Pest controllers, smallholders and wildlife wardens need to catch martens, rats, rabbits and similar animals unhurt and release them elsewhere. They need a live-capture cage trap, open at both ends, that is laid along a run so that the animal sees a clear way through. When it steps in the middle, both ends must shut before it can turn back, without touching it.

One person sets the trap without tools, carries it loaded in one hand and opens either end for release. It stands on bare ground in rain and frost, from -20 to 45 °C, and meets wet paws and gnawing teeth. It need not fit any other equipment.

Price matters a great deal: this is a cheap working tool, bought several at a time. About 2,000 are needed a year. The maker is a small cage and sheet-metal shop, which can pay for only a few simple dedicated tools and assembles by hand.

| Need | Target or limit |
|---|---|
| Length overall | at most 1,350 mm |
| Width, standing set or shut | at most 300 mm |
| Height, shut | at most 400 mm |
| Mass, empty | at most 7.5 kg |
| Entrance, when set | at least 170 mm wide, 160 mm high |
| Length inside that no closing part sweeps | at least 1,050 mm |
| Openings, when shut | pass no 30 mm ball |
| Heaviest animal | 8 kg |
| Step that trips it, anywhere on the trigger | at most 5 N |
| Both ends shut after tripping | within 0.4 s |
| Upward heave on a shut end | holds 130 N |
| Proof lift by the handle | three times the loaded weight for one minute, no lasting bend |

The designer's answer:

**What the brief turns into**

An 8 kg animal weighs 78 N; I size floor and trigger for 90 N. The trap comes out at about 6.3 kg, so it weighs some 140 N loaded. I use 150 N for carrying, 450 N for the proof lift and 150 N for an animal heaving at a shut door.

**Closing two ends without sweeping the tunnel**

1. *Doors that drop.* A flap hinged at the roof sweeps at least its own height. At the smallest entrance that makes 1,050 + 2 × 160 = 1,370 mm, already too long. A door sliding vertically sweeps nothing and needs no closing spring. Between the shut doors there are 1,170 mm.

2. *Door size.* Each door is 1.5 mm galvanised sheet, 229.5 × 262 mm, and weighs 6.9 N. Set, it stands 197 mm up. Its full-width edges start 18 mm above its foot, so guides 335 mm tall still hold 120 mm of them.

3. *A slot from two plain angles.* A guide angle and a smaller liner nested in it leave a 3 mm slot. Each has a single fold. Two rivets per post join them. The guide legs stand 231.5 mm apart, which gives the door 2 mm of nominal side play.

4. *Landing.* Notched lower corners land edge-on on 12 × 3 mm blocks in the slots. The top grip tab stays 2 mm above the cross rail, so it doesn't take the blow.

**A tunnel light enough to carry**

5. *Two folded panels.* One mesh panel makes roof and left wall, the other floor and right wall. Four flat panels would double the two seams and their 22 rings. A single wrapped panel would leave only the ends for fitting the trigger. The pitch is 28 mm and the wire 2.5 mm, so the openings are 25.5 mm wide.

6. *Stays under the handle.* Carrying puts 150 N on the middle of a 224 mm roof. Taken by six cross wires alone, with hinged corners, that is 150 × 224 / 4 / (6 × 1.53 mm³) = 913 MPa, against 355 MPa yield. Wire of 3.5 mm would stay just below yield, but would add 2.8 kg to 2.9 kg of mesh, which breaks the mass limit. Instead, six short stays are welded over those wires, 4.4 mm above them. If the six wires share the load evenly, their worst place is then the last 28 mm beside the wall, where the wire is alone: 12.5 N × 28 mm / 1.53 mm³ = 228 MPa.

**One step, two doors**

7. *Latch rods.* A 4 mm rod runs along the outside of the right wall to each end, turning in three eyes. Its finger reaches 9.4 mm under a tab on the raised door; its inner end hangs down as a leg with a toe.

8. *A chain instead of two catches.* With two hooks on the treadle, one slipping late would leave a door open. Here the rear toe bears on the front leg, and only the front toe bears on the hook, so one slip frees both. Each door turns its rod with 6.9 N × 25.7 mm = 177 N·mm. Both together press the hook with about 2 × 177 / 162 = 2.2 N.

9. *Hook.* It leans 14° past centre, so this pressure helps to hold the treadle up. Bending it in or out adjusts the trip force.

10. *Treadle.* It is a welded grid hinged on the left wall by two rings and lifted by a small stainless torsion spring. The hook is its only support on the right. With 90 N at the middle, the moment is 45 N × 111 mm = 5,000 N·mm. Five single stringers would see 5,000 / (5 × 1.53) = 650 MPa and bend. Two more, welded above the rungs, make two stiff pairs: 116 MPa along the wire plus about 105 MPa of bending between rungs.

11. *End play.* A soft sleeve on the hinge limits it to about 1.4 mm either way. The hook has 1.75 mm to the nearest wall wire.

**Keeping the doors shut**

12. *Gravity pawls.* The falling tab tips a pawl aside, and the pawl's heavier tail swings it back over the tab. The overlap is 3.3 mm, or 2.3 mm with the door hard against its far guide. The door can rise 9.6 mm before the pawl holds it, so the sill's lip stands 12 mm above the ground and leaves no gap for a paw.

13. *One door for both ends.* Finger and pawl use the same foot tab. A second tab, mirrored, lets the same door fit the other end.

**Making 2,000 a year**

- *Mesh:* welded flat, folded whole, then zinc-coated. The fold needs a strip clear of welds. Treadle and stays use the same wire.
- *Guides, liners, rails, sills:* laser-cut, folded once and brushed by hand, with no dedicated tool beyond a drilling jig for the pawl rivet's hole. They share one thickness and bend radius, and their holes stay clear of the folds.
- *Doors:* 4,000 a year, stamped in a die, because a brake can't fold tabs inside the blank.
- *Pawls:* laser-cut, folded and tumbled, since thumbs touch them.
- *Landing blocks:* sawn from galvanised strip and tumbled.
- *Rods, hook, spring:* bent on a wire bender. Rods and hook have chamfered ends.
- *Handle and sleeve:* moulded in two-part tools, in glass-filled nylon and TPU. Both need draft.
- *Bought:* cage rings, the rods' eyes and stop rings, rivets, screws and washers.

**Assembly, from the open tunnel outwards**

1. Weld and plate the panels and the treadle, with the rod eyes open.
2. Close the eyes round the rods on the lower panel.
3. Wind the spring onto the treadle and lay the treadle in, hook through the wall.
4. Screw the handle to the top panel, set the panel on, and ring seams and hinge.
5. Rivet a pawl to one guide of each end. Weld liners, rails and blocks, lay in the door and rivet on the guides.
6. Pass each frame behind its finger, push it on and ring it to the mesh.
7. Snap on the sleeve, then set and trip the trap.

**Check against the brief**

| Target | Verdict |
|---|---|
| Length | Met: 1,200 mm over the door tabs |
| Width | Met: 262 mm over the hook |
| Height, shut | Met: 335 mm |
| Mass | Met as drawn: about 6.3 kg of 7.5 kg; to be summed again with the thicker wires and new treadle |
| Entrance | Met: 188 × 185 mm, the width taken past the pawl's nose |
| Unswept length | Met: 1,170 mm |
| Openings | Met: a ball over 25.5 mm doesn't pass |
| 8 kg animal | To be tested; the treadle's rungs are estimated close to yield at 90 N, and the floor's wires must still be worked out for carrying |
| Trip force | Missed: an estimated 4 to 5 N at mid-treadle, but over 5 N within about 90 mm of the hinge, and more on rough zinc |
| Closing time | To be tested: 0.20 s in free fall, before friction |
| Heave on a door | To be tested: the pawl's ear is the weak place |
| Proof lift | Missed: by the sum in 6, the roof starts to yield at about 230 N, so 450 N leaves a set |
| Weather, -20 to 45 °C | To be tested |
| Gnawing | Open: the soft hinge sleeve is within reach of teeth, so it must be shielded or made of metal |
| Doors clear of the animal | Not shown: the treadle's edge is 528 mm from the door behind, and the longest animal, tail included, must be checked against that |
| Setting by one person | Needs no tool; to be tried, as one hand must hold the legs while the other tips a pawl and lifts a door. Release takes only the pawl and door |
| Cost | Not costed; the door's die, two moulds and two jigs must be priced too |

For the proof lift, the roof's line wires and the six cross wires under the handle must be thicker, and the seam needs closer rings beside the handle; all of these, and the stays, have to be sized for 450 N, which will add some weight. The handle's seat, the cross rails and the bore of the seam's rings must follow the thicker wires. The model below still has the thin wires and the parts that fit them, the wider-spaced seam rings beside the handle and the tilting treadle, and the trap can't go into production until all of these have changed.

As the trap fires, the legs swing out and can reach about 165 mm from their rods, so that side must be free. Beside a run it may not be, so this stays open: the latch needs a shorter swing, or the buyer must say whether that side can be kept clear. I accept one trade-off. More side play would make the doors run more freely, but it comes straight off the pawl's overlap, so the frames need a jig. The trigger is heaviest beside its hinge, because a single hinged edge keeps it simple. That I can't accept, as it misses the 5 N: the treadle must sink level wherever it is stepped on, which takes more parts, and its trip force must then be measured all over the grid.

design.py (build123d, millimetres) builds the pieces and their assembly, and ends with product, the parts list, where each made piece names the folder of its shop programs. Its other words: bodies: what moves as one, the first standing still; joins: how the copies of a body hold; joints: a tree, each at 0 in the pose drawn; stops: copies that meet at the end of a range; springs: their two ends; order: each copy with the way it comes from, and how far; show: about six seconds of the product at work; in_place: wound, tied or threaded where it sits; carries: the load of its use; yearly: how many are made in a year; spec: the ratings, loads, sizes and flows of such a product; turn: leaves its place by turning; tolerances: datums, sizes and fits that matter, by piece.

FILE: design.py
"""Double-entry live-capture cage trap.

Each raised door stands by a tab on the finger of a latch rod, and its weight turns the rod. The rear rod's toe
presses on the front rod's leg, and the front rod's toe on the treadle's hook, which leans past centre. A step on the
treadle draws the hook off that one toe, and both doors fall together. Each door's tab tips a lock pawl aside as it
passes, and the pawl's heavier tail swings it back over the tab.
"""
from itertools import count, islice
from math import asin, cos, degrees, radians, sin, tan

from build123d import *

LENGTH = 1200
FRONT, REAR = -1, 1
SHEET, BEND_R, CORNER_R, K_FACTOR = 1.5, 1.5, 2, 0.38
BEND_L = radians(90) * (BEND_R + K_FACTOR * SHEET)  # what a fold takes of the flat sheet

# Tunnel: two like panels of mesh, welded flat and then folded: roof + left wall, floor + right wall
PITCH, MESHES_LONG, MESHES_ACROSS = 28, 40, 8
WIRE = 2.5  # rather than 2, which would yield when the loaded trap is carried
SET_DOWN = 0.3  # crossed wires sink into each other as they are welded
LAYER = WIRE - SET_DOWN
FOLD_R, FOLD_CLEAR = 4, 5.8  # the fold lies clear of the nearest row of welds
HALF_L, HALF_W = MESHES_LONG * PITCH / 2, MESHES_ACROSS * PITCH / 2
SILL_Z, COLLAR_OUT = 3, 1.5 * WIRE + SHEET  # the trap stands on its posts, with the lowest rings clear of the ground
FLOOR_Z, HEIGHT = SILL_Z + COLLAR_OUT, WIRE + MESHES_ACROSS * PITCH + FOLD_CLEAR
ROOF_Z, WALL_X = FLOOR_Z + HEIGHT, HALF_W + LAYER
CROSS_Y = [i * PITCH - HALF_L for i in range(MESHES_LONG + 1)]
WALL_Z = [FLOOR_Z + WIRE + i * PITCH for i in range(MESHES_ACROSS + 1)]
ROOF_X = [(i + 1) * PITCH - HALF_W for i in range(MESHES_ACROSS)]
LINE_PLACES = [(-WALL_X, z) for z in WALL_Z] + [(x, ROOF_Z + LAYER) for x in ROOF_X]
STAY_Y = [i * PITCH for i in (-3, -2, -1, 1, 2, 3)]  # stays double the roof's cross wires that carry the handle

# Cage rings, as closed by the pliers
RING_BORE, RING_WIRE = 8, 1.5
SEAM_RING_X, SEAM_RING_Z = HALF_W + LAYER / 2, ROOF_Z - SET_DOWN / 2
SEAM_RING_Y = [y - PITCH / 2 for y in CROSS_Y[1:2] + CROSS_Y[4::4]]  # the first mesh and every fourth
END_RING_Y, END_RING_OUT = HALF_L + 1.4, 2.3
GUIDE_RING_Z = (16, 45, 189, 215)
RAIL_RING_X = [i * PITCH for i in (-3.5, -2.5, 2.5, 3.5)]

# End frames: a collar of angles over each end; the door runs between a guide and the liner nested in it
COLLAR_Y, SLOT = HALF_L - WIRE / 2, 3
GUIDE_H, GUIDE_LEG, GUIDE_FLANGE = 335, 30, 20
GUIDE_X, GUIDE_Y = HALF_W + COLLAR_OUT, COLLAR_Y + GUIDE_LEG
LINER_X, LINER_Y = GUIDE_X - SHEET, GUIDE_Y - SHEET - SLOT
RAIL_Y, RAIL_TOP = LINER_Y - SHEET, ROOF_Z + COLLAR_OUT
RAIL_FLANGE, DOORWAY = 15, 2 * (GUIDE_X - GUIDE_FLANGE)
SILL_LIP = 9  # across the doorway the sill's flange is a low lip, which keeps paws from under the door
RING_HOLE, RING_HOLE_Y = 7, HALF_L + 7.5
RIVET_D, RIVET_HOLE, RIVET_HEAD, RIVET_HEAD_H = 3, 3.2, 5.2, 1.8  # as set
RIVET_Y, RIVET_Z = HALF_L + 8, (96, 278)
GUIDE_HOLES = [(RING_HOLE_Y, z, RING_HOLE) for z in GUIDE_RING_Z] + [(RIVET_Y, z, RIVET_HOLE) for z in RIVET_Z]
RAIL_HOLES = [(RING_HOLE_Y, HALF_W + x, RING_HOLE) for x in RAIL_RING_X]
# Each angle: where its leg begins and ends along the trap, flange, length, holes in the leg
GUIDE = (COLLAR_Y, GUIDE_Y, GUIDE_FLANGE, GUIDE_H, GUIDE_HOLES)
LINER = (COLLAR_Y + WIRE, LINER_Y, GUIDE_FLANGE - SHEET, GUIDE_H, GUIDE_HOLES)
RAIL = (COLLAR_Y, RAIL_Y, RAIL_FLANGE, 2 * HALF_W, RAIL_HOLES)
STOP_W, STOP_H = 12, SILL_Z + RAIL_FLANGE  # a block fills the foot of each slot, and the door lands on it edge-on
STOP_X = LINER_X - SHEET - BEND_R - STOP_W / 2

# Doors: two tabs lanced outward at the foot, for finger and pawl, and one inward at the top, a grip just clear of the cross rail
DOOR_H, DOOR_PLAY, GRIP_CLEAR = 262, 1, 2
DOOR_W, DOOR_Y = 2 * (LINER_X - DOOR_PLAY), LINER_Y + SLOT / 2
NOTCH_X = STOP_X - STOP_W / 2 - DOOR_PLAY - CORNER_R  # inside the posts its lower corners are notched for the stops
TAB_W, TAB_X, TAB_Z, TAB_REACH = 12, 88, 13, LENGTH / 2 - DOOR_Y - SHEET / 2
WINDOW_H = BEND_L + TAB_REACH - BEND_R
TAB_ROOTS = [(-TAB_X, TAB_Z - BEND_R, 1), (TAB_X, TAB_Z - BEND_R, 1), (0, RAIL_TOP + GRIP_CLEAR + SHEET + BEND_R, -1)]

# Lock pawls: a strip across the post. Its tail is folded back aslant, and this ear meets the post's side at both ends
# of the swing: with its lower edge when locked, with its face when open
PAWL_X, PAWL_Z, PAWL_H, PAWL_EAR = 101.5, 27, 7, 9
PAWL_NOSE, PAWL_LAND = 10.5, 2
PAWL_OPEN, PAWL_SWING, PAWL_GAP = 45, 50, 0.2
EAR_X, EAR_H = GUIDE_X - PAWL_X, 8
EAR_Z = EAR_X * tan(radians(PAWL_SWING / 2))
PIVOT_D, PIVOT_HOLE, PIVOT_HEAD, PIVOT_HEAD_H = 3.5, 3.8, 5.5, 0.8  # a shoulder rivet
SHANK_HOLE, SHANK_SINK = 2.6, 4.3  # its shank is set flush in the guide, where the door passes

# Treadle: a strip of the same mesh, hinged on the left wall by two rings; the red sleeve takes up its end play
RUNG_COUNT, STRINGER_Y = 8, [i * PITCH for i in range(-2, 3)]
UPPER_STRINGER_Y = (-PITCH, PITCH)  # two are doubled above the rungs, to bear the animal
HINGE_SPAN, TREADLE_TILT = RING_BORE - WIRE, -0.77
HINGE_X, HINGE_Z, HINGE_RING_Y = HINGE_SPAN - WALL_X, WALL_Z[1], (WIRE - PITCH, 2 * PITCH - WIRE)
SLEEVE_L, SLEEVE_D = 16, 16
SLEEVE_BORE, SLEEVE_MOUTH = 8.8, 3  # sprung over both wires, it hangs loose on them
SLEEVE_X, SLEEVE_Y = HINGE_X - HINGE_SPAN / 2, -24.5

# Treadle spring: one open turn behind the sleeve, with a leg under the second rung and a foot across the wall's middle
# cross wire, on which it slides as the hinge rises and sinks in its rings
COIL_WIRE, COIL_R, COIL_PITCH, COIL_LEG, COIL_Y = 1.4, 3, 4, 31, -5
COIL_PRELOAD = 16  # degrees: takes up the coil's play on the rung, and lifts the empty treadle
WALL_LEG, WALL_LEG_L, FOOT_L, FOOT_OUT = 85, 24, 8, 10  # the foot is turned outward, so that it stays on the wire
LEG_OFFSET = COIL_R + (WIRE + COIL_WIRE) / 2
RUNG_LEG = degrees(asin(LEG_OFFSET / PITCH)) + TREADLE_TILT
COIL_WIND = 540 + RUNG_LEG - WALL_LEG
COIL_L = COIL_PITCH * COIL_WIND / 360
FOOT_R, FOOT_Z = COIL_R + FOOT_L * sin(radians(FOOT_OUT)), COIL_L / 2 + FOOT_L * cos(radians(FOOT_OUT))  # its tip

# Latch rods, each in three eyes on the right wall, and the hook that holds their toes
ROD, ROD_R, ROD_CHAMFER, EYE_BORE, EYE_WIRE = 4, 6, 0.5, 5, 2
ROD_X, ROD_Z = WALL_X + (WIRE + EYE_BORE) / 2 + EYE_WIRE - SET_DOWN, ROOF_Z - WIRE - PITCH
EYE_Y = (60, 300, HALF_L - PITCH / 2)  # the last one bears the finger's load
STOP_RING_Y = EYE_Y[0] + 2.5  # leg and ring flank the first eye, and keep the finger under the tab
FINGER_Y, FINGER_L, LEG_Y = 595, 35, 57
TOE_KNEE, TOE_Z = {FRONT: 6, REAR: 9}, {FRONT: 48, REAR: 52.5}
TOE_TIP = {FRONT: 8, REAR: 15}
TOE_X = {FRONT: ROD * (ROD_Z - TOE_Z[FRONT]) / (ROD_Z - TOE_Z[REAR]), REAR: 0}  # the front leg lies on the rear toe
HOOK_X, HOOK_Y, HOOK_DROP = 142, -5, (WIRE + ROD) / 2 - SET_DOWN
HOOK_L, HOOK_H, HOOK_R = 141, 26, 8
HOOK_LEAN = 14  # about 4 N at mid-treadle trips it; bending the hook further in or out makes it heavier or lighter

# Handle: a channel open below that lies on the stays; its cheeks straddle the roof wire, and a washer shuts the wire in
HANDLE_L, HANDLE_REACH, HANDLE_HEEL, HANDLE_Z = 140, 64, 8, ROOF_Z + LAYER
HANDLE_BAR, HANDLE_T, HANDLE_R, DRAFT, CHEEK_L = 12, 11, 14, 1, 21
HANDLE_WALL, ROOT_R, SEAT = 2.5, 1, WIRE + 0.3
UNDERSIDE_Z, CHEEK_Z, LEGS_APART = WIRE / 2 + LAYER, WIRE / 2 - SEAT, HANDLE_L - HANDLE_BAR
SCREW_X, BOSS_D, PILOT_HOLE = -5, 9, 3.6
SCREW_D, SCREW_L, SCREW_HEAD, SCREW_HEAD_H = 4.2, 13, 8, 3.5
WASHER_BORE, WASHER_D, WASHER_T = 4.3, 12, 1  # ISO 7093

TREADLE_TRIP, TREADLE_DOWN = 3.8, 5.5
ROD_IN, ROD_SET, ROD_FREE, ROD_OVER = -0.9, 4, 60, 183
HANDLE_UP, HANDLE_OVER = 81, 145.8

# Centre lines of the wire pieces
CROSS_PATH = [(0, 0, WIRE / 2 - HEIGHT), (0, 0, 0), (2 * HALF_W + WIRE / 2, 0, 0)]
LINE_PATH = [(0, end * (HALF_L + WIRE / 2), 0) for end in (FRONT, REAR)]
RUNG_PATH = [(0, end * (STRINGER_Y[-1] + WIRE / 2), 0) for end in (FRONT, REAR)]
STRINGER_PATH = [(-WIRE / 2, 0, 0), ((RUNG_COUNT - 1) * PITCH + WIRE / 2, 0, 0)]
HOOK_PATH = [(-HOOK_L, 0, 0), (0, 0, 0), (-HOOK_H * tan(radians(HOOK_LEAN)), 0, HOOK_H)]
ROD_PATH = {end: [(-FINGER_L, end * FINGER_Y, 0), (0, end * FINGER_Y, 0), (0, end * LEG_Y, 0),
                  *[(TOE_X[end], HOOK_Y + end * y, z - ROD_Z) for y in (TOE_KNEE[end], -TOE_TIP[end])]]
            for end, z in TOE_Z.items()}


def wire_form(points, d=WIRE, radius=0, end_chamfer=0):
    with BuildPart() as wire:
        with BuildLine() as path:
            if radius:
                FilletPolyline(points, radius=radius)
            else:
                Line(points)
        with BuildSketch(Plane(points[0], z_dir=Vector(points[1]) - Vector(points[0]))):
            Circle(d / 2)
        sweep(path=path.wire())
        if end_chamfer:
            chamfer(wire.faces().filter_by(GeomType.PLANE).edges(), end_chamfer)
    return wire.part


def make_cross_wire():
    return wire_form(CROSS_PATH, WIRE, FOLD_R)


def make_line_wire():
    return wire_form(LINE_PATH)


def make_treadle_rung():
    return wire_form(RUNG_PATH)


def make_treadle_stringer():
    return wire_form(STRINGER_PATH)


def make_treadle_hook():
    return wire_form(HOOK_PATH, ROD, HOOK_R, ROD_CHAMFER)


def make_treadle_spring():
    """A torsion spring about z; a step on the treadle winds it tighter."""
    knee, tip = (COIL_R, -WALL_LEG_L, COIL_L / 2), (FOOT_R, -WALL_LEG_L, FOOT_Z)
    with BuildPart() as spring:
        with BuildLine() as path:
            coil = Helix(COIL_PITCH, COIL_L, COIL_R, center=(0, 0, -COIL_L / 2), lefthand=True)
            leg = PolarLine(coil @ 0, COIL_LEG, 90)
            FilletPolyline(coil @ 1, *[Vector(point).rotate(Axis.Z, -COIL_WIND) for point in (knee, tip)], radius=COIL_R)
        with BuildSketch(Plane(leg @ 1, z_dir=leg % 1)):
            Circle(COIL_WIRE / 2)
        sweep(path=path.wire(), is_frenet=True)
    return spring.part


def make_latch_rod(end):
    """Finger, shaft, leg and toe, bent from one length."""
    return wire_form(ROD_PATH[end], ROD, ROD_R, ROD_CHAMFER)


def folded_angle(edge, corner, flange, length, holes, left=False):
    """Stands on its outer corner: the pierced leg runs to +y, the flange to -x (+x if left)."""
    with BuildPart() as angle:
        with BuildSketch() as profile:
            Rectangle(SHEET, corner - edge, align=(Align.MAX, Align.MIN))
            Rectangle(flange, SHEET, align=(Align.MAX, Align.MIN))
            fillet(profile.vertices().sort_by_distance((-SHEET, SHEET))[0], BEND_R)
            fillet(profile.vertices().sort_by_distance((0, 0))[0], BEND_R + SHEET)
        extrude(amount=length)
        fillet(angle.edges().filter_by(Axis.X).group_by(Axis.Y)[-1], CORNER_R)
        fillet(angle.edges().filter_by(Axis.Y).group_by(Axis.X)[0], CORNER_R)
        for y, z, d in holes:
            with Locations(Plane.YZ * Pos(corner - y, z)):
                Hole(d / 2)
        if left:
            mirror(about=Plane.YZ, mode=Mode.REPLACE)
    return angle.part


def make_guide(left=False):
    return folded_angle(*GUIDE, left)


def make_lock_guide(end):
    """A guide with a hole for the pawl's rivet, countersunk from inside."""
    with BuildPart() as guide:
        add(make_guide(left=end == REAR))
        with Locations(Location((end * EAR_X, SHEET, PAWL_Z), (-90, 0, 0))):
            CounterSinkHole(SHANK_HOLE / 2, SHANK_SINK / 2, counter_sink_angle=90)
    return guide.part


def make_liner(left=False):
    return folded_angle(*LINER, left)


def make_cross_rail():
    return folded_angle(*RAIL)


def make_sill():
    """A rail whose flange is cut down across the doorway."""
    with BuildPart() as sill:
        add(make_cross_rail())
        with BuildSketch(Plane.XZ), Locations((-SILL_LIP, HALF_W)):
            RectangleRounded(RAIL_FLANGE, DOORWAY, CORNER_R, align=(Align.MAX, Align.CENTER))
        extrude(amount=-SHEET, mode=Mode.SUBTRACT)
    return sill.part


def make_door_stop():
    with BuildPart() as block:
        Box(STOP_W, SLOT, STOP_H, align=(Align.CENTER, Align.CENTER, Align.MIN))
    return block.part


def make_door():
    fold = SHEET / 2 + BEND_R
    with BuildPart() as door:
        with BuildSketch(Plane.XZ) as blank:
            Rectangle(DOOR_W, DOOR_H, align=(Align.CENTER, Align.MIN))
            with GridLocations(DOOR_W, 0, 2, 1):  # notches
                Rectangle(DOOR_W - 2 * NOTCH_X, 2 * STOP_H, mode=Mode.SUBTRACT)
            fillet(blank.vertices(), CORNER_R)
        extrude(amount=SHEET / 2, both=True)
        for x, z, way in TAB_ROOTS:
            root = Plane((x, 0, z), x_dir=(0, -way, 0), z_dir=(0, 0, way))  # x along the tab, z along its window
            with BuildSketch(Plane(root.origin, root.z_dir, root.x_dir)):  # window
                SlotOverall(2 * WINDOW_H, TAB_W)
                split(bisect_by=Plane.YZ)
            extrude(amount=SHEET, both=True, mode=Mode.SUBTRACT)
            with BuildSketch(root):  # bend
                Rectangle(SHEET, TAB_W)
            revolve(axis=Axis(root.origin + root.x_dir * fold, root.y_dir), revolution_arc=90)
            with BuildSketch(Plane(root.from_local_coords((fold, 0, BEND_R)), root.x_dir, root.z_dir)):  # tab
                SlotOverall(2 * (TAB_REACH - BEND_R), TAB_W)
                split(bisect_by=Plane.YZ)
            extrude(amount=SHEET)
    return door.part


def pawl_outline():
    """About the pivot, as swung open: the strip from its bevelled nose to where the ear's fold begins."""
    half, top, slope = PAWL_H / 2, EAR_Z + EAR_H, radians(PAWL_OPEN)
    nose = [(PAWL_H - PAWL_LAND - PAWL_NOSE, half), (-PAWL_NOSE, PAWL_LAND - half), (-PAWL_NOSE, -half)]
    tail = [(EAR_X - BEND_R, EAR_Z), (EAR_X - BEND_R, top), (top / tan(slope) - half / sin(slope), top)]
    with BuildSketch() as outline:
        Polygon(*[Vector(corner).rotate(Axis.Z, PAWL_OPEN) for corner in nose], *tail, align=None)
        fillet(outline.vertices().sort_by(Axis.X)[:2], CORNER_R)
        fillet(outline.vertices().sort_by_distance(tail[-1])[0], PAWL_H)
        Circle(PIVOT_HOLE / 2, mode=Mode.SUBTRACT)
    return outline.sketch


def make_lock_pawl(end):
    with BuildPart() as pawl:
        with BuildSketch(Plane.XZ):
            add(pawl_outline())
        extrude(amount=SHEET)
        revolve(pawl.faces().sort_by(Axis.X)[-1], Axis((EAR_X - BEND_R, BEND_R, 0), (0, 0, 1)), 90)
        extrude(pawl.faces().sort_by(Axis.Y)[-1], PAWL_EAR - BEND_R - SHEET)  # ear
        fillet(pawl.edges().filter_by(Axis.X).group_by(Axis.Y)[-1], CORNER_R)
        if end == REAR:
            mirror(about=Plane.XZ, mode=Mode.REPLACE)
    return pawl.part


def make_pawl_rivet():
    """As set; the origin is on the shoulder."""
    with BuildPart() as rivet:
        with BuildSketch():
            Circle(PIVOT_D / 2)
        extrude(amount=SHEET + 2 * PAWL_GAP)
        with BuildSketch(rivet.faces().sort_by(Axis.Z)[-1]):
            Circle(PIVOT_HEAD / 2)
        extrude(amount=PIVOT_HEAD_H)
        with BuildSketch():
            Circle(SHANK_HOLE / 2)
        extrude(amount=-SHEET)
        with BuildSketch(Plane.XY.offset(-SHEET)):
            Circle(SHANK_SINK / 2)
        extrude(amount=(SHANK_SINK - SHANK_HOLE) / 2, taper=45)
    return rivet.part


def make_hinge_sleeve():
    """A split tube along z."""
    with BuildPart() as sleeve:
        with BuildSketch():
            Circle(SLEEVE_D / 2)
        extrude(amount=SLEEVE_L, taper=DRAFT)
        fillet(sleeve.edges().sort_by(Axis.Z)[-1], CORNER_R)
        with BuildSketch():
            Circle(SLEEVE_BORE / 2)
        extrude(amount=SLEEVE_L, taper=DRAFT, mode=Mode.SUBTRACT)
        with BuildSketch():
            Polygon((0, 0), (-SLEEVE_MOUTH / 2, -SLEEVE_D / 2), (SLEEVE_MOUTH / 2, -SLEEVE_D / 2), align=None)
        extrude(amount=SLEEVE_L, mode=Mode.SUBTRACT)
    return sleeve.part


def handle_outline(inset):
    """The U of the handle in plan, drawn in from all its edges."""
    with BuildSketch() as outline:
        for less, mode in ((inset, Mode.ADD), (HANDLE_BAR - inset, Mode.SUBTRACT)):
            RectangleRounded(2 * (HANDLE_REACH - less), HANDLE_L - 2 * less, HANDLE_R - less, mode=mode)
        split(bisect_by=Plane.YZ.offset(HANDLE_HEEL - inset), keep=Keep.BOTTOM)
    return outline.sketch


def make_handle():
    """The origin is on the roof wire that it swings about."""
    underside, depth, drop = Plane.XY.offset(UNDERSIDE_Z), HANDLE_T - HANDLE_WALL, UNDERSIDE_Z - CHEEK_Z
    with BuildPart() as handle:
        with BuildSketch(underside):
            add(handle_outline(0))
        extrude(amount=HANDLE_T, taper=DRAFT)
        fillet(handle.edges().group_by(Axis.Z)[-1], HANDLE_WALL)
        with BuildSketch(underside):  # channel
            add(handle_outline(HANDLE_WALL))
        extrude(amount=depth, taper=DRAFT, mode=Mode.SUBTRACT)
        fillet(handle.edges(Select.LAST).group_by(Axis.Z)[-1], ROOT_R)
        with BuildSketch(underside), GridLocations(0, LEGS_APART, 1, 2):  # cheeks
            with Locations((HANDLE_HEEL - CHEEK_L / 2, 0)), GridLocations(0, HANDLE_BAR - HANDLE_WALL, 1, 2):
                Rectangle(CHEEK_L, HANDLE_WALL)
        extrude(amount=-drop, taper=DRAFT)
        with BuildSketch(underside.offset(depth)), Locations((SCREW_X, 0)), GridLocations(0, LEGS_APART, 1, 2):  # bosses
            Circle(BOSS_D / 2)
        extrude(amount=-depth - drop, taper=DRAFT)
        with BuildSketch(Plane.XY.offset(CHEEK_Z)), Locations((SCREW_X, 0)), GridLocations(0, LEGS_APART, 1, 2):
            Circle(PILOT_HOLE / 2)
        extrude(amount=depth + drop, taper=DRAFT / 2, mode=Mode.SUBTRACT)
        with BuildSketch(Plane.XZ), Locations((0, CHEEK_Z)):  # seat
            SlotOverall(2 * SEAT, SEAT, rotation=90)
        extrude(amount=HANDLE_L / 2, both=True, mode=Mode.SUBTRACT)
    return handle.part


def make_screw():
    with BuildPart() as screw:
        Cylinder(SCREW_HEAD / 2, SCREW_HEAD_H, align=(Align.CENTER, Align.CENTER, Align.MIN))
        fillet(screw.edges().sort_by(Axis.Z)[-1], SCREW_HEAD_H / 2)
        Cylinder(SCREW_D / 2, SCREW_L, align=(Align.CENTER, Align.CENTER, Align.MAX))
        chamfer(screw.edges().sort_by(Axis.Z)[0], 0.4 * SCREW_D, 0.8 * SCREW_D, reference=screw.faces().sort_by(Axis.Z)[0])
    return screw.part


def make_washer():
    with BuildPart() as washer:
        Cylinder(WASHER_D / 2, WASHER_T, align=(Align.CENTER, Align.CENTER, Align.MIN))
        Hole(WASHER_BORE / 2)
    return washer.part


def make_ring(bore, wire):
    with BuildPart() as ring:
        Torus((bore + wire) / 2, wire / 2)
    return ring.part


def make_rivet():
    with BuildPart() as rivet:
        with BuildSketch(Plane.XZ):
            with BuildLine():
                Polyline((0, RIVET_HEAD_H), (0, -SHEET), (RIVET_D / 2, -SHEET), (RIVET_D / 2, 0), (RIVET_HEAD / 2, 0))
                TangentArc((0, RIVET_HEAD_H), (RIVET_HEAD / 2, 0), tangent=(1, 0))
            make_face()
            mirror(about=Plane.XZ.offset(SHEET))
        revolve(axis=Axis.Z)
    return rivet.part


if __name__ == "__main__":
    cross_wire, line_wire = make_cross_wire(), make_line_wire()
    rung, stringer, door, door_stop = make_treadle_rung(), make_treadle_stringer(), make_door(), make_door_stop()
    liner_r, liner_l, rail, sill = make_liner(), make_liner(left=True), make_cross_rail(), make_sill()
    rivet, pawl_rivet, screw, washer = make_rivet(), make_pawl_rivet(), make_screw(), make_washer()
    ring, eye, stop_ring = make_ring(RING_BORE, RING_WIRE), make_ring(EYE_BORE, EYE_WIRE), make_ring(ROD, RING_WIRE)
    panels = [Location(), Location((0, 0, FLOOR_Z + ROOF_Z), (0, 180, 0))]
    frames = [Location(), Location((0, 0, 0), (0, 0, 180))]
    ends, sides = (FRONT, REAR), (1, -1)

    treadle = Location((HINGE_X, 0, HINGE_Z), (0, TREADLE_TILT, 0))
    handle = Location((0, 0, HANDLE_Z))
    pawls = {end: Location((PAWL_X, end * (GUIDE_Y + PAWL_GAP), PAWL_Z), (0, PAWL_SWING, 0)) for end in ends}
    screw_places = [(SCREW_X, end * LEGS_APART / 2, CHEEK_Z - WASHER_T) for end in ends]
    assembly = Compound(children=[
        *[panel * Location((-HALF_W, y, ROOF_Z)) * cross_wire for panel in panels for y in CROSS_Y],  # Cross wire

        *[panel * Location((x, 0, z)) * line_wire for panel in panels for x, z in LINE_PLACES],  # Line wire
        *[Location((ROOF_X[0], y, ROOF_Z + 2 * LAYER)) * stringer for y in STAY_Y],  # Roof stay
        Location((GUIDE_X, -GUIDE_Y, 0)) * make_lock_guide(FRONT),  # Front lock guide-1
        Location((GUIDE_X, GUIDE_Y, 0), (0, 0, 180)) * make_lock_guide(REAR),  # Rear lock guide-1
        Location((-GUIDE_X, -GUIDE_Y, 0)) * make_guide(left=True),  # Left guide-1
        Location((-GUIDE_X, GUIDE_Y, 0), (0, 0, 180)) * make_guide(),  # Right guide-1
        *[frame * Location((LINER_X, -LINER_Y, 0)) * liner_r for frame in frames],  # Right liner
        *[frame * Location((-LINER_X, -LINER_Y, 0)) * liner_l for frame in frames],  # Left liner
        *[frame * Location((HALF_W, -RAIL_Y, RAIL_TOP), (0, -90, 0)) * rail for frame in frames],  # Cross rail
        *[frame * Location((-HALF_W, -RAIL_Y, SILL_Z), (0, 90, 0)) * sill for frame in frames],  # Sill
        *[frame * Location((side * STOP_X, -DOOR_Y, 0)) * door_stop for frame in frames for side in sides],  # Door stop
        *[Location((side * GUIDE_X, end * RIVET_Y, z), (0, 90 * side, 0)) * rivet
          for end in ends for side in sides for z in RIVET_Z],  # Rivet
        *[frame * Location((0, -DOOR_Y, 0)) * door for frame in frames],  # Door
        pawls[FRONT] * make_lock_pawl(FRONT),  # Front lock pawl-1
        pawls[REAR] * make_lock_pawl(REAR),  # Rear lock pawl-1
        *[Location((PAWL_X, end * GUIDE_Y, PAWL_Z), (-90 * end, 0, 0)) * pawl_rivet for end in ends],  # Pawl rivet
        *[treadle * Location((i * PITCH, 0, 0)) * rung for i in range(RUNG_COUNT)],  # Treadle rung
        *[treadle * Location((0, y, -LAYER)) * stringer for y in STRINGER_Y],  # Treadle stringer
        *[treadle * Location((0, y, LAYER)) * stringer for y in UPPER_STRINGER_Y],  # Treadle stringer
        treadle * Location((HOOK_X - HINGE_X, HOOK_Y, -HOOK_DROP)) * make_treadle_hook(),  # Treadle hook-1
        Location((HINGE_X, COIL_Y, HINGE_Z), (-90, 0, RUNG_LEG - 90)) * make_treadle_spring(),  # Treadle spring-1
        Location((SLEEVE_X, SLEEVE_Y, HINGE_Z), (-90, 0, 180)) * make_hinge_sleeve(),  # Hinge sleeve-1
        Location((ROD_X, 0, ROD_Z)) * make_latch_rod(FRONT),  # Front latch rod-1
        Location((ROD_X, 0, ROD_Z)) * make_latch_rod(REAR),  # Rear latch rod-1
        *[Location((ROD_X, end * y, ROD_Z), (90, 0, 0)) * eye for end in ends for y in EYE_Y],  # Rod eye
        *[Location((ROD_X, end * STOP_RING_Y, ROD_Z), (90, 0, 0)) * stop_ring for end in ends],  # Stop ring
        handle * make_handle(),  # Handle-1
        *[handle * Location(place) * washer for place in screw_places],  # Handle washer
        *[handle * Location(place, (180, 0, 0)) * screw for place in screw_places],  # Handle screw
        *[frame * Location((side * (HALF_W + END_RING_OUT), -END_RING_Y, z)) * ring
          for frame in frames for side in sides for z in GUIDE_RING_Z],  # Cage ring
        *[frame * panel * Location((x, -END_RING_Y, ROOF_Z + END_RING_OUT), (0, 90, 0)) * ring
          for frame in frames for panel in panels for x in RAIL_RING_X],  # Cage ring
        *[panel * Location((SEAM_RING_X, y, SEAM_RING_Z), (90, 0, 0)) * ring
          for panel in panels for y in SEAM_RING_Y],  # Cage ring
        *[Location((SLEEVE_X, y, HINGE_Z), (90, 0, 0)) * ring for y in HINGE_RING_Y],  # Cage ring
    ])


def copies(piece, *batches):
    """The names of a piece's copies, in batches of the given sizes."""
    names = (f"{piece}-{n}" for n in count(1))
    return [list(islice(names, size)) for size in batches]


ENDS, OUTWARD = [(1, "Front"), (2, "Rear")], {"Front": FRONT, "Rear": REAR}
TOP, BOTTOM = copies("Cross wire", len(CROSS_Y), len(CROSS_Y))
LEFT_WALL, ROOF, RIGHT_WALL, FLOOR = copies("Line wire", *2 * [len(WALL_Z), len(ROOF_X)])
[RUNGS], [STAYS], DOOR_STOPS = copies("Treadle rung", RUNG_COUNT), copies("Roof stay", len(STAY_Y)), copies("Door stop", 2, 2)
STRINGERS, UPPER_STRINGERS = copies("Treadle stringer", len(STRINGER_Y), len(UPPER_STRINGER_Y))
RIVETS, EYES = copies("Rivet", 4, 4), copies("Rod eye", *2 * [len(EYE_Y)])
[WASHERS], [SCREWS] = copies("Handle washer", 2), copies("Handle screw", 2)
*FRAME_RINGS, TOP_SEAM, BOTTOM_SEAM, HINGE_RINGS = copies("Cage ring", *8 * [4], *2 * [len(SEAM_RING_Y)], len(HINGE_RING_Y))
RINGED = [["Front lock guide-1", BOTTOM[0]], ["Left guide-1", TOP[0]], ["Right guide-1", TOP[-1]], ["Rear lock guide-1", BOTTOM[-1]],
          ["Cross rail-1", TOP[0]], ["Sill-1", BOTTOM[0]], ["Cross rail-2", TOP[-1]], ["Sill-2", BOTTOM[-1]]]
LINERS = [[f"Right liner-{n}", f"Left liner-{n}"] for n, _ in ENDS]
RAILS = [[f"Cross rail-{n}", f"Sill-{n}"] for n, _ in ENDS]
PAWL_GUIDES, PLAIN_GUIDES = [f"{end} lock guide-1" for _, end in ENDS], ["Left guide-1", "Right guide-1"]


def made(material, finish, *names):
    return {name: {"folder": name.lower().replace(" ", "_"), "material": material, "finish": finish} for name in names}


def joined(these, those, how):
    return [[a, b, how] for a in these for b in those]


def joint(name, kind, at, axis, limits, **more):
    return {"name": name, "type": kind, "on": "cage", "moves": name, "at": at, "axis": axis, "range": limits, **more}


def stop(name, at, *between):
    return {"joint": name, "at": at, "between": between}


def both(**values):
    return {f"{end} {name}": value for name, value in values.items() for _, end in ENDS}


def door_lift(turn):
    """How high a door stands on the finger of a rod that has turned so far."""
    return ROD_Z + ROD / 2 - TAB_Z - (ROD_X - TAB_X - TAB_W / 2) * radians(turn)


def leg_tip(heading, *tip):
    """Where a leg of the treadle's spring ends; its tip is given along the leg, along the coil and across."""
    return list(Vector(tip).rotate(Axis.Y, heading) + (HINGE_X, COIL_Y, HINGE_Z))


def put(names, way, travel=30):
    return {"put": names, "from": way, "travel": travel}


def fit_rod(n, end):
    rod = f"{end} latch rod-1"
    # The eyes are welded on open, plated with the wall and then closed round the rod
    return [{"group": f"{end} latch", "steps": [
                {"put": [rod]}, {"put": EYES[n - 1], "along": rod}, {"put": [f"Stop ring-{n}"], "in_place": "opened"}]},
            put([f"@{end} latch"], [1, 0, 0], 2 * FINGER_L)]


def fit_frame(n, end, out):
    """Builds an end frame round its door, passes it behind the finger and pushes it on the tunnel."""
    return [
        {"group": f"{end} lock", "steps": [
            {"put": [PAWL_GUIDES[n - 1]]}, put([f"{end} lock pawl-1"], [0, out, 0]), put([f"Pawl rivet-{n}"], [0, out, 0])]},
        {"group": f"{end} frame", "steps": [
            {"put": LINERS[n - 1]}, put(RAILS[n - 1], [0, -out, 0]), put(DOOR_STOPS[n - 1], [0, out, 0]),
            put([f"Door-{n}"], [0, out, 0]), put([f"@{end} lock"], [1, 0, 0]), put(RIVETS[n - 1][:2], [1, 0, 0]),
            put([PLAIN_GUIDES[n - 1]], [-1, 0, 0]), put(RIVETS[n - 1][2:], [-1, 0, 0])]},
        {"put": [f"@{end} frame"], "path": [[0, out * SLOT, 0], [-2 * FINGER_L, 0, 0], [0, out * 2 * GUIDE_LEG, 0]]}]


def held(datums, *features):
    return {"general": "ISO 2768-mK", "datums": datums, "features": features}


def slot_tolerances(corner, side, inside, *more):
    """The rivet holes set the door's slot; they are placed from the faces that seat and guide."""
    leg, flange = [-side * inside, GUIDE_LEG / 2, GUIDE_H / 2], [-side * GUIDE_FLANGE / 2, inside, GUIDE_H / 2]
    return held([leg, flange, [-side * SHEET / 2, GUIDE_LEG / 2, 0]],
                *[{"at": [-side * SHEET / 2, corner - RIVET_Y, z], "size": "H13", "position": 0.4} for z in RIVET_Z], *more)


product = {
    "name": "Double-entry live animal cage trap",
    "yearly": 2000,
    "pieces": {
        **made("structural steel S355", "zinc steel", "Cross wire", "Line wire", "Treadle rung", "Treadle stringer",
               "Treadle hook", "Front latch rod", "Rear latch rod"),
        "Roof stay": made("structural steel S355", "zinc steel", "Treadle stringer")["Treadle stringer"],  # the same cut wire
        **made("galvanised steel DX51D", "zinc steel", "Right guide", "Left guide", "Front lock guide", "Rear lock guide",
               "Right liner", "Left liner", "Cross rail", "Sill", "Door stop", "Door", "Front lock pawl", "Rear lock pawl"),
        **made("stainless spring steel 301", "stainless steel", "Treadle spring"),
        **made("TPU", "#e02a1e plastic", "Hinge sleeve"),
        **made("PA6-GF30", "black plastic", "Handle"),
        "Rivet": {"bought": "RIVET 3x3"},  # named by its grip; it is 8 long before it is set
        "Pawl rivet": {"bought": "flat-head shoulder rivet, shoulder 3.5 x 1.9, shank 2.5", "material": "steel", "finish": "zinc steel"},
        "Handle screw": {"bought": "TAPPING 4.2x13"},
        "Handle washer": {"bought": "large washer ISO 7093, 4.3 x 12 x 1", "material": "steel", "finish": "zinc steel"},
        "Cage ring": {"bought": "hog ring, galvanised high-tensile wire 1.5, closed to 8", "material": "steel", "finish": "zinc steel"},
        "Stop ring": {"bought": "hog ring, bright wire 1.5, closed to 4", "material": "steel", "finish": "zinc steel"},
        "Rod eye": {"bought": "hog ring, bright wire 2, closed to 5", "material": "steel", "finish": "zinc steel"},
    },
    "bodies": {
        "cage": TOP + BOTTOM,
        "treadle": RUNGS + STRINGERS + UPPER_STRINGERS + ["Treadle hook-1"],
        "handle": ["Handle-1"] + WASHERS + SCREWS,
        **{f"{end} door": [f"Door-{n}"] for n, end in ENDS},
        **{f"{end} rod": [f"{end} latch rod-1", f"Stop ring-{n}"] for n, end in ENDS},
        **{f"{end} pawl": [f"{end} lock pawl-1"] for _, end in ENDS},
    },
    "joins": [
        # Resistance welds, with no bead: wires where they cross, spots on rails, and through sill, liner and door stop at once
        *joined(LEFT_WALL + ROOF, TOP, "weld"), *joined(RIGHT_WALL + FLOOR, BOTTOM, "weld"), *joined(STAYS, ROOF, "weld"),
        *joined(STRINGERS + UPPER_STRINGERS, RUNGS, "weld"), *joined(["Treadle hook-1"], RUNGS[RUNG_COUNT // 2:], "weld"),
        *joined(EYES[0] + EYES[1], [RIGHT_WALL[1]], "weld"),
        *[[f"Stop ring-{n}", f"{end} latch rod-1", "weld"] for n, end in ENDS],
        *joined(RAILS[0], LINERS[0], "weld"), *joined(RAILS[1], LINERS[1], "weld"),
        *[[block, liner, "weld"] for block, liner in zip(sum(DOOR_STOPS, []), sum(LINERS, []))],
        *[[f"Pawl rivet-{n}", PAWL_GUIDES[n - 1], "stake"] for n, _ in ENDS],
        # Not wound: single rings closed by pliers, with some play, round frames, seams and hinge
        *[tie for rings, pair in zip(FRAME_RINGS, RINGED) for tie in joined(rings, pair, "tie")],
        *joined(TOP_SEAM, [ROOF[-1], RIGHT_WALL[0]], "tie"), *joined(BOTTOM_SEAM, [FLOOR[-1], LEFT_WALL[0]], "tie"),
        *joined(HINGE_RINGS, [LEFT_WALL[1]], "tie"),
        *joined(["Hinge sleeve-1"], [LEFT_WALL[1], RUNGS[0]], "snap"),
    ],
    "joints": [
        # Its rings let the treadle's hinged edge sink 3 mm
        joint("treadle", "hinge", [HINGE_X, 0, HINGE_Z], [0, 1, 0], [0, TREADLE_DOWN]),
        joint("handle", "hinge", [0, 0, HANDLE_Z], [0, 1, 0], [0, HANDLE_OVER], holds_by="hand"),
        # The hook holds the front rod, and that holds the rear one; with the doors down both legs hang free behind it
        joint("Front rod", "hinge", [ROD_X, 0, ROD_Z], [0, -1, 0], [0, ROD_OVER],
              holds_by=["Treadle hook-1", "Front latch rod-1"], after={"treadle": TREADLE_DOWN}),
        joint("Rear rod", "hinge", [ROD_X, 0, ROD_Z], [0, -1, 0], [ROD_IN, ROD_OVER],
              holds_by=["Front latch rod-1", "Rear latch rod-1"], after={"treadle": TREADLE_DOWN, "Front rod": ROD_OVER}),
        *[joint(f"{end} pawl", "hinge", [PAWL_X, out * GUIDE_Y, PAWL_Z], [0, -1, 0], [0, PAWL_SWING]) for end, out in OUTWARD.items()],
        # A door is lifted by hand onto the finger and is meant to fall; the guides are open at the top
        *[joint(f"{end} door", "slide", [0, 0, 0], [0, 0, 1], [0, GUIDE_H], holds_by="hand", comes_out=True,
                after={"treadle": TREADLE_DOWN, **both(rod=ROD_FREE), f"{end} pawl": PAWL_SWING}) for _, end in ENDS],
    ],
    "stops": [
        stop("treadle", 0, "Treadle hook-1", RIGHT_WALL[-2]),
        stop("treadle", TREADLE_DOWN, "Treadle hook-1", RIGHT_WALL[-1]),
        stop("handle", 0, "Handle-1", STAYS[2]),
        stop("handle", HANDLE_OVER, "Handle-1", ROOF[4]),
        stop("Front rod", 0, "Front latch rod-1", "Rear latch rod-1"),
        stop("Rear rod", ROD_IN, "Rear latch rod-1", RIGHT_WALL[-3]),
        *[stop(f"{end} door", 0, f"Door-{n}", DOOR_STOPS[n - 1][0]) for n, end in ENDS],
        *[stop(f"{end} pawl", at, f"{end} lock pawl-1", PAWL_GUIDES[n - 1]) for n, end in ENDS for at in (0, PAWL_SWING)],
    ],
    "springs": [{"copy": "Treadle spring-1", "from": ["cage", leg_tip(WALL_LEG, WALL_LEG_L, FOOT_Z, -FOOT_R)],
                 "to": ["treadle", leg_tip(RUNG_LEG, COIL_LEG, -COIL_L / 2, COIL_R)]}],
    "order": [
        # Each panel leaves the mesh welder flat and is folded whole; its wires are listed as folded
        {"put": BOTTOM}, put(RIGHT_WALL, [1, 0, 0]), put(FLOOR, [0, 0, -1]),
        *fit_rod(2, "Rear"), *fit_rod(1, "Front"),
        {"group": "treadle", "steps": [
            {"put": RUNGS}, put(STRINGERS, [0, 0, -1]), put(UPPER_STRINGERS, [0, 0, 1]), put(["Treadle hook-1"], [0, 0, -1]),
            {"put": ["Treadle spring-1"], "in_place": "wound"}]},  # once it is plated
        {"put": ["@treadle"], "turn": {"at": [WALL_X, 0, FLOOR_Z + FOLD_CLEAR + PITCH], "axis": [0, 1, 0], "angle": 60},
         "path": [[0, 0, -ROD], [-2 * PITCH, 0, 0], [0, 0, ROOF_Z]]},
        {"group": "top panel", "steps": [
            {"put": TOP}, put(LEFT_WALL, [-1, 0, 0]), put(ROOF, [0, 0, 1]), put(STAYS, [0, 0, 1]),
            put(["Handle-1"], [0, 0, 1]), put(WASHERS, [0, 0, -1]), put(SCREWS, [0, 0, -1])]},  # once it is plated
        put(["@top panel"], [-1, 0, 1], 1.5 * HEIGHT),
        {"put": TOP_SEAM + BOTTOM_SEAM + HINGE_RINGS, "in_place": "opened"},
        *fit_frame(1, "Front", FRONT), *fit_frame(2, "Rear", REAR),
        {"put": sum(FRAME_RINGS, []), "in_place": "opened"},
        {"put": ["Hinge sleeve-1"], "path": [[0, 0, PITCH / 2], [-PITCH, 0, 0]]},
    ],
    "tolerances": {
        **{f"{end} lock guide": slot_tolerances(GUIDE_Y, -out, SHEET, {"at": [out * EAR_X, 0, PAWL_Z], "size": "H12", "position": 0.3})
           for end, out in OUTWARD.items()},
        **{name: slot_tolerances(GUIDE_Y, side, SHEET) for name, side in (("Right guide", 1), ("Left guide", -1))},
        **{name: slot_tolerances(LINER_Y, side, 0) for name, side in (("Right liner", 1), ("Left liner", -1))},
        # The shut door is placed by its notches; from there the foot tabs must lie low enough for the pawl to swing over them
        "Door": held([[STOP_X, 0, STOP_H], [0, SHEET / 2, DOOR_H / 2], [-DOOR_W / 2, 0, DOOR_H / 2]],
                     {"at": [DOOR_W / 2, 0, DOOR_H / 2], "place": 0.3},
                     *[{"at": [x, -TAB_REACH / 2, TAB_Z + SHEET], "place": 0.8} for x in (-TAB_X, TAB_X)]),
        **{f"{end} lock pawl": held([[EAR_X / 2, 0, EAR_X / 2], [EAR_X, -out * PAWL_EAR / 2, EAR_Z + EAR_H / 2]],
                                    {"at": [0, out * SHEET / 2, 0], "size": "H13", "position": 0.3})
           for end, out in OUTWARD.items()},
    },
    "carries": [{"on": FLOOR[1:-1], "newtons": 90}],  # the animal
    "spec": {
        "size": [None, LENGTH, None], "grams": 6300, "use": "outdoor", "celsius": [-20, 45],
        # Three times the loaded trap on the handle, the animal heaving at a locked door, and its weight on the treadle
        "loads": [{"on": name, "newtons": newtons, "way": [0, 0, way]} for name, newtons, way in
                  (("Handle-1", 450, 1), ("Door-1", 150, 1), ("Door-2", 150, 1), (STRINGERS[2], 90, -1))],
    },
    "show": [
        # Setting
        {"move": {"treadle": TREADLE_DOWN}, "seconds": 0.2},
        {"move": both(rod=ROD_FREE, pawl=PAWL_SWING), "seconds": 0.5},
        {"move": both(door=door_lift(0)), "seconds": 1},
        {"move": both(rod=0, pawl=0), "seconds": 0.5},
        {"move": {"treadle": 0}, "seconds": 0.4},
        {"move": both(rod=ROD_SET, door=door_lift(ROD_SET)), "seconds": 0.6},
        # Tripping
        {"move": {"treadle": TREADLE_TRIP, **both(rod=0, door=door_lift(0))}, "seconds": 0.4, "steady": True},
        {"move": {"treadle": TREADLE_DOWN}, "seconds": 0.15, "steady": True},
        {"move": both(rod=ROD_FREE, door=door_lift(ROD_FREE)), "seconds": 0.25, "steady": True},
        {"move": both(door=PAWL_Z + PAWL_H / 2 - TAB_Z), "seconds": 0.3, "steady": True},
        # Locking
        {"move": both(door=PAWL_Z - PAWL_H / 2 - TAB_Z, pawl=PAWL_SWING), "seconds": 0.1, "steady": True},
        {"move": both(door=0), "seconds": 0.1, "steady": True},
        {"move": both(rod=0, pawl=0), "seconds": 0.3},
        {"move": {"treadle": 0}, "seconds": 0.2},
        # Carrying
        {"move": {"handle": HANDLE_UP}, "seconds": 0.7},
        {"move": {"handle": 0}, "seconds": 0.5},
    ],
}
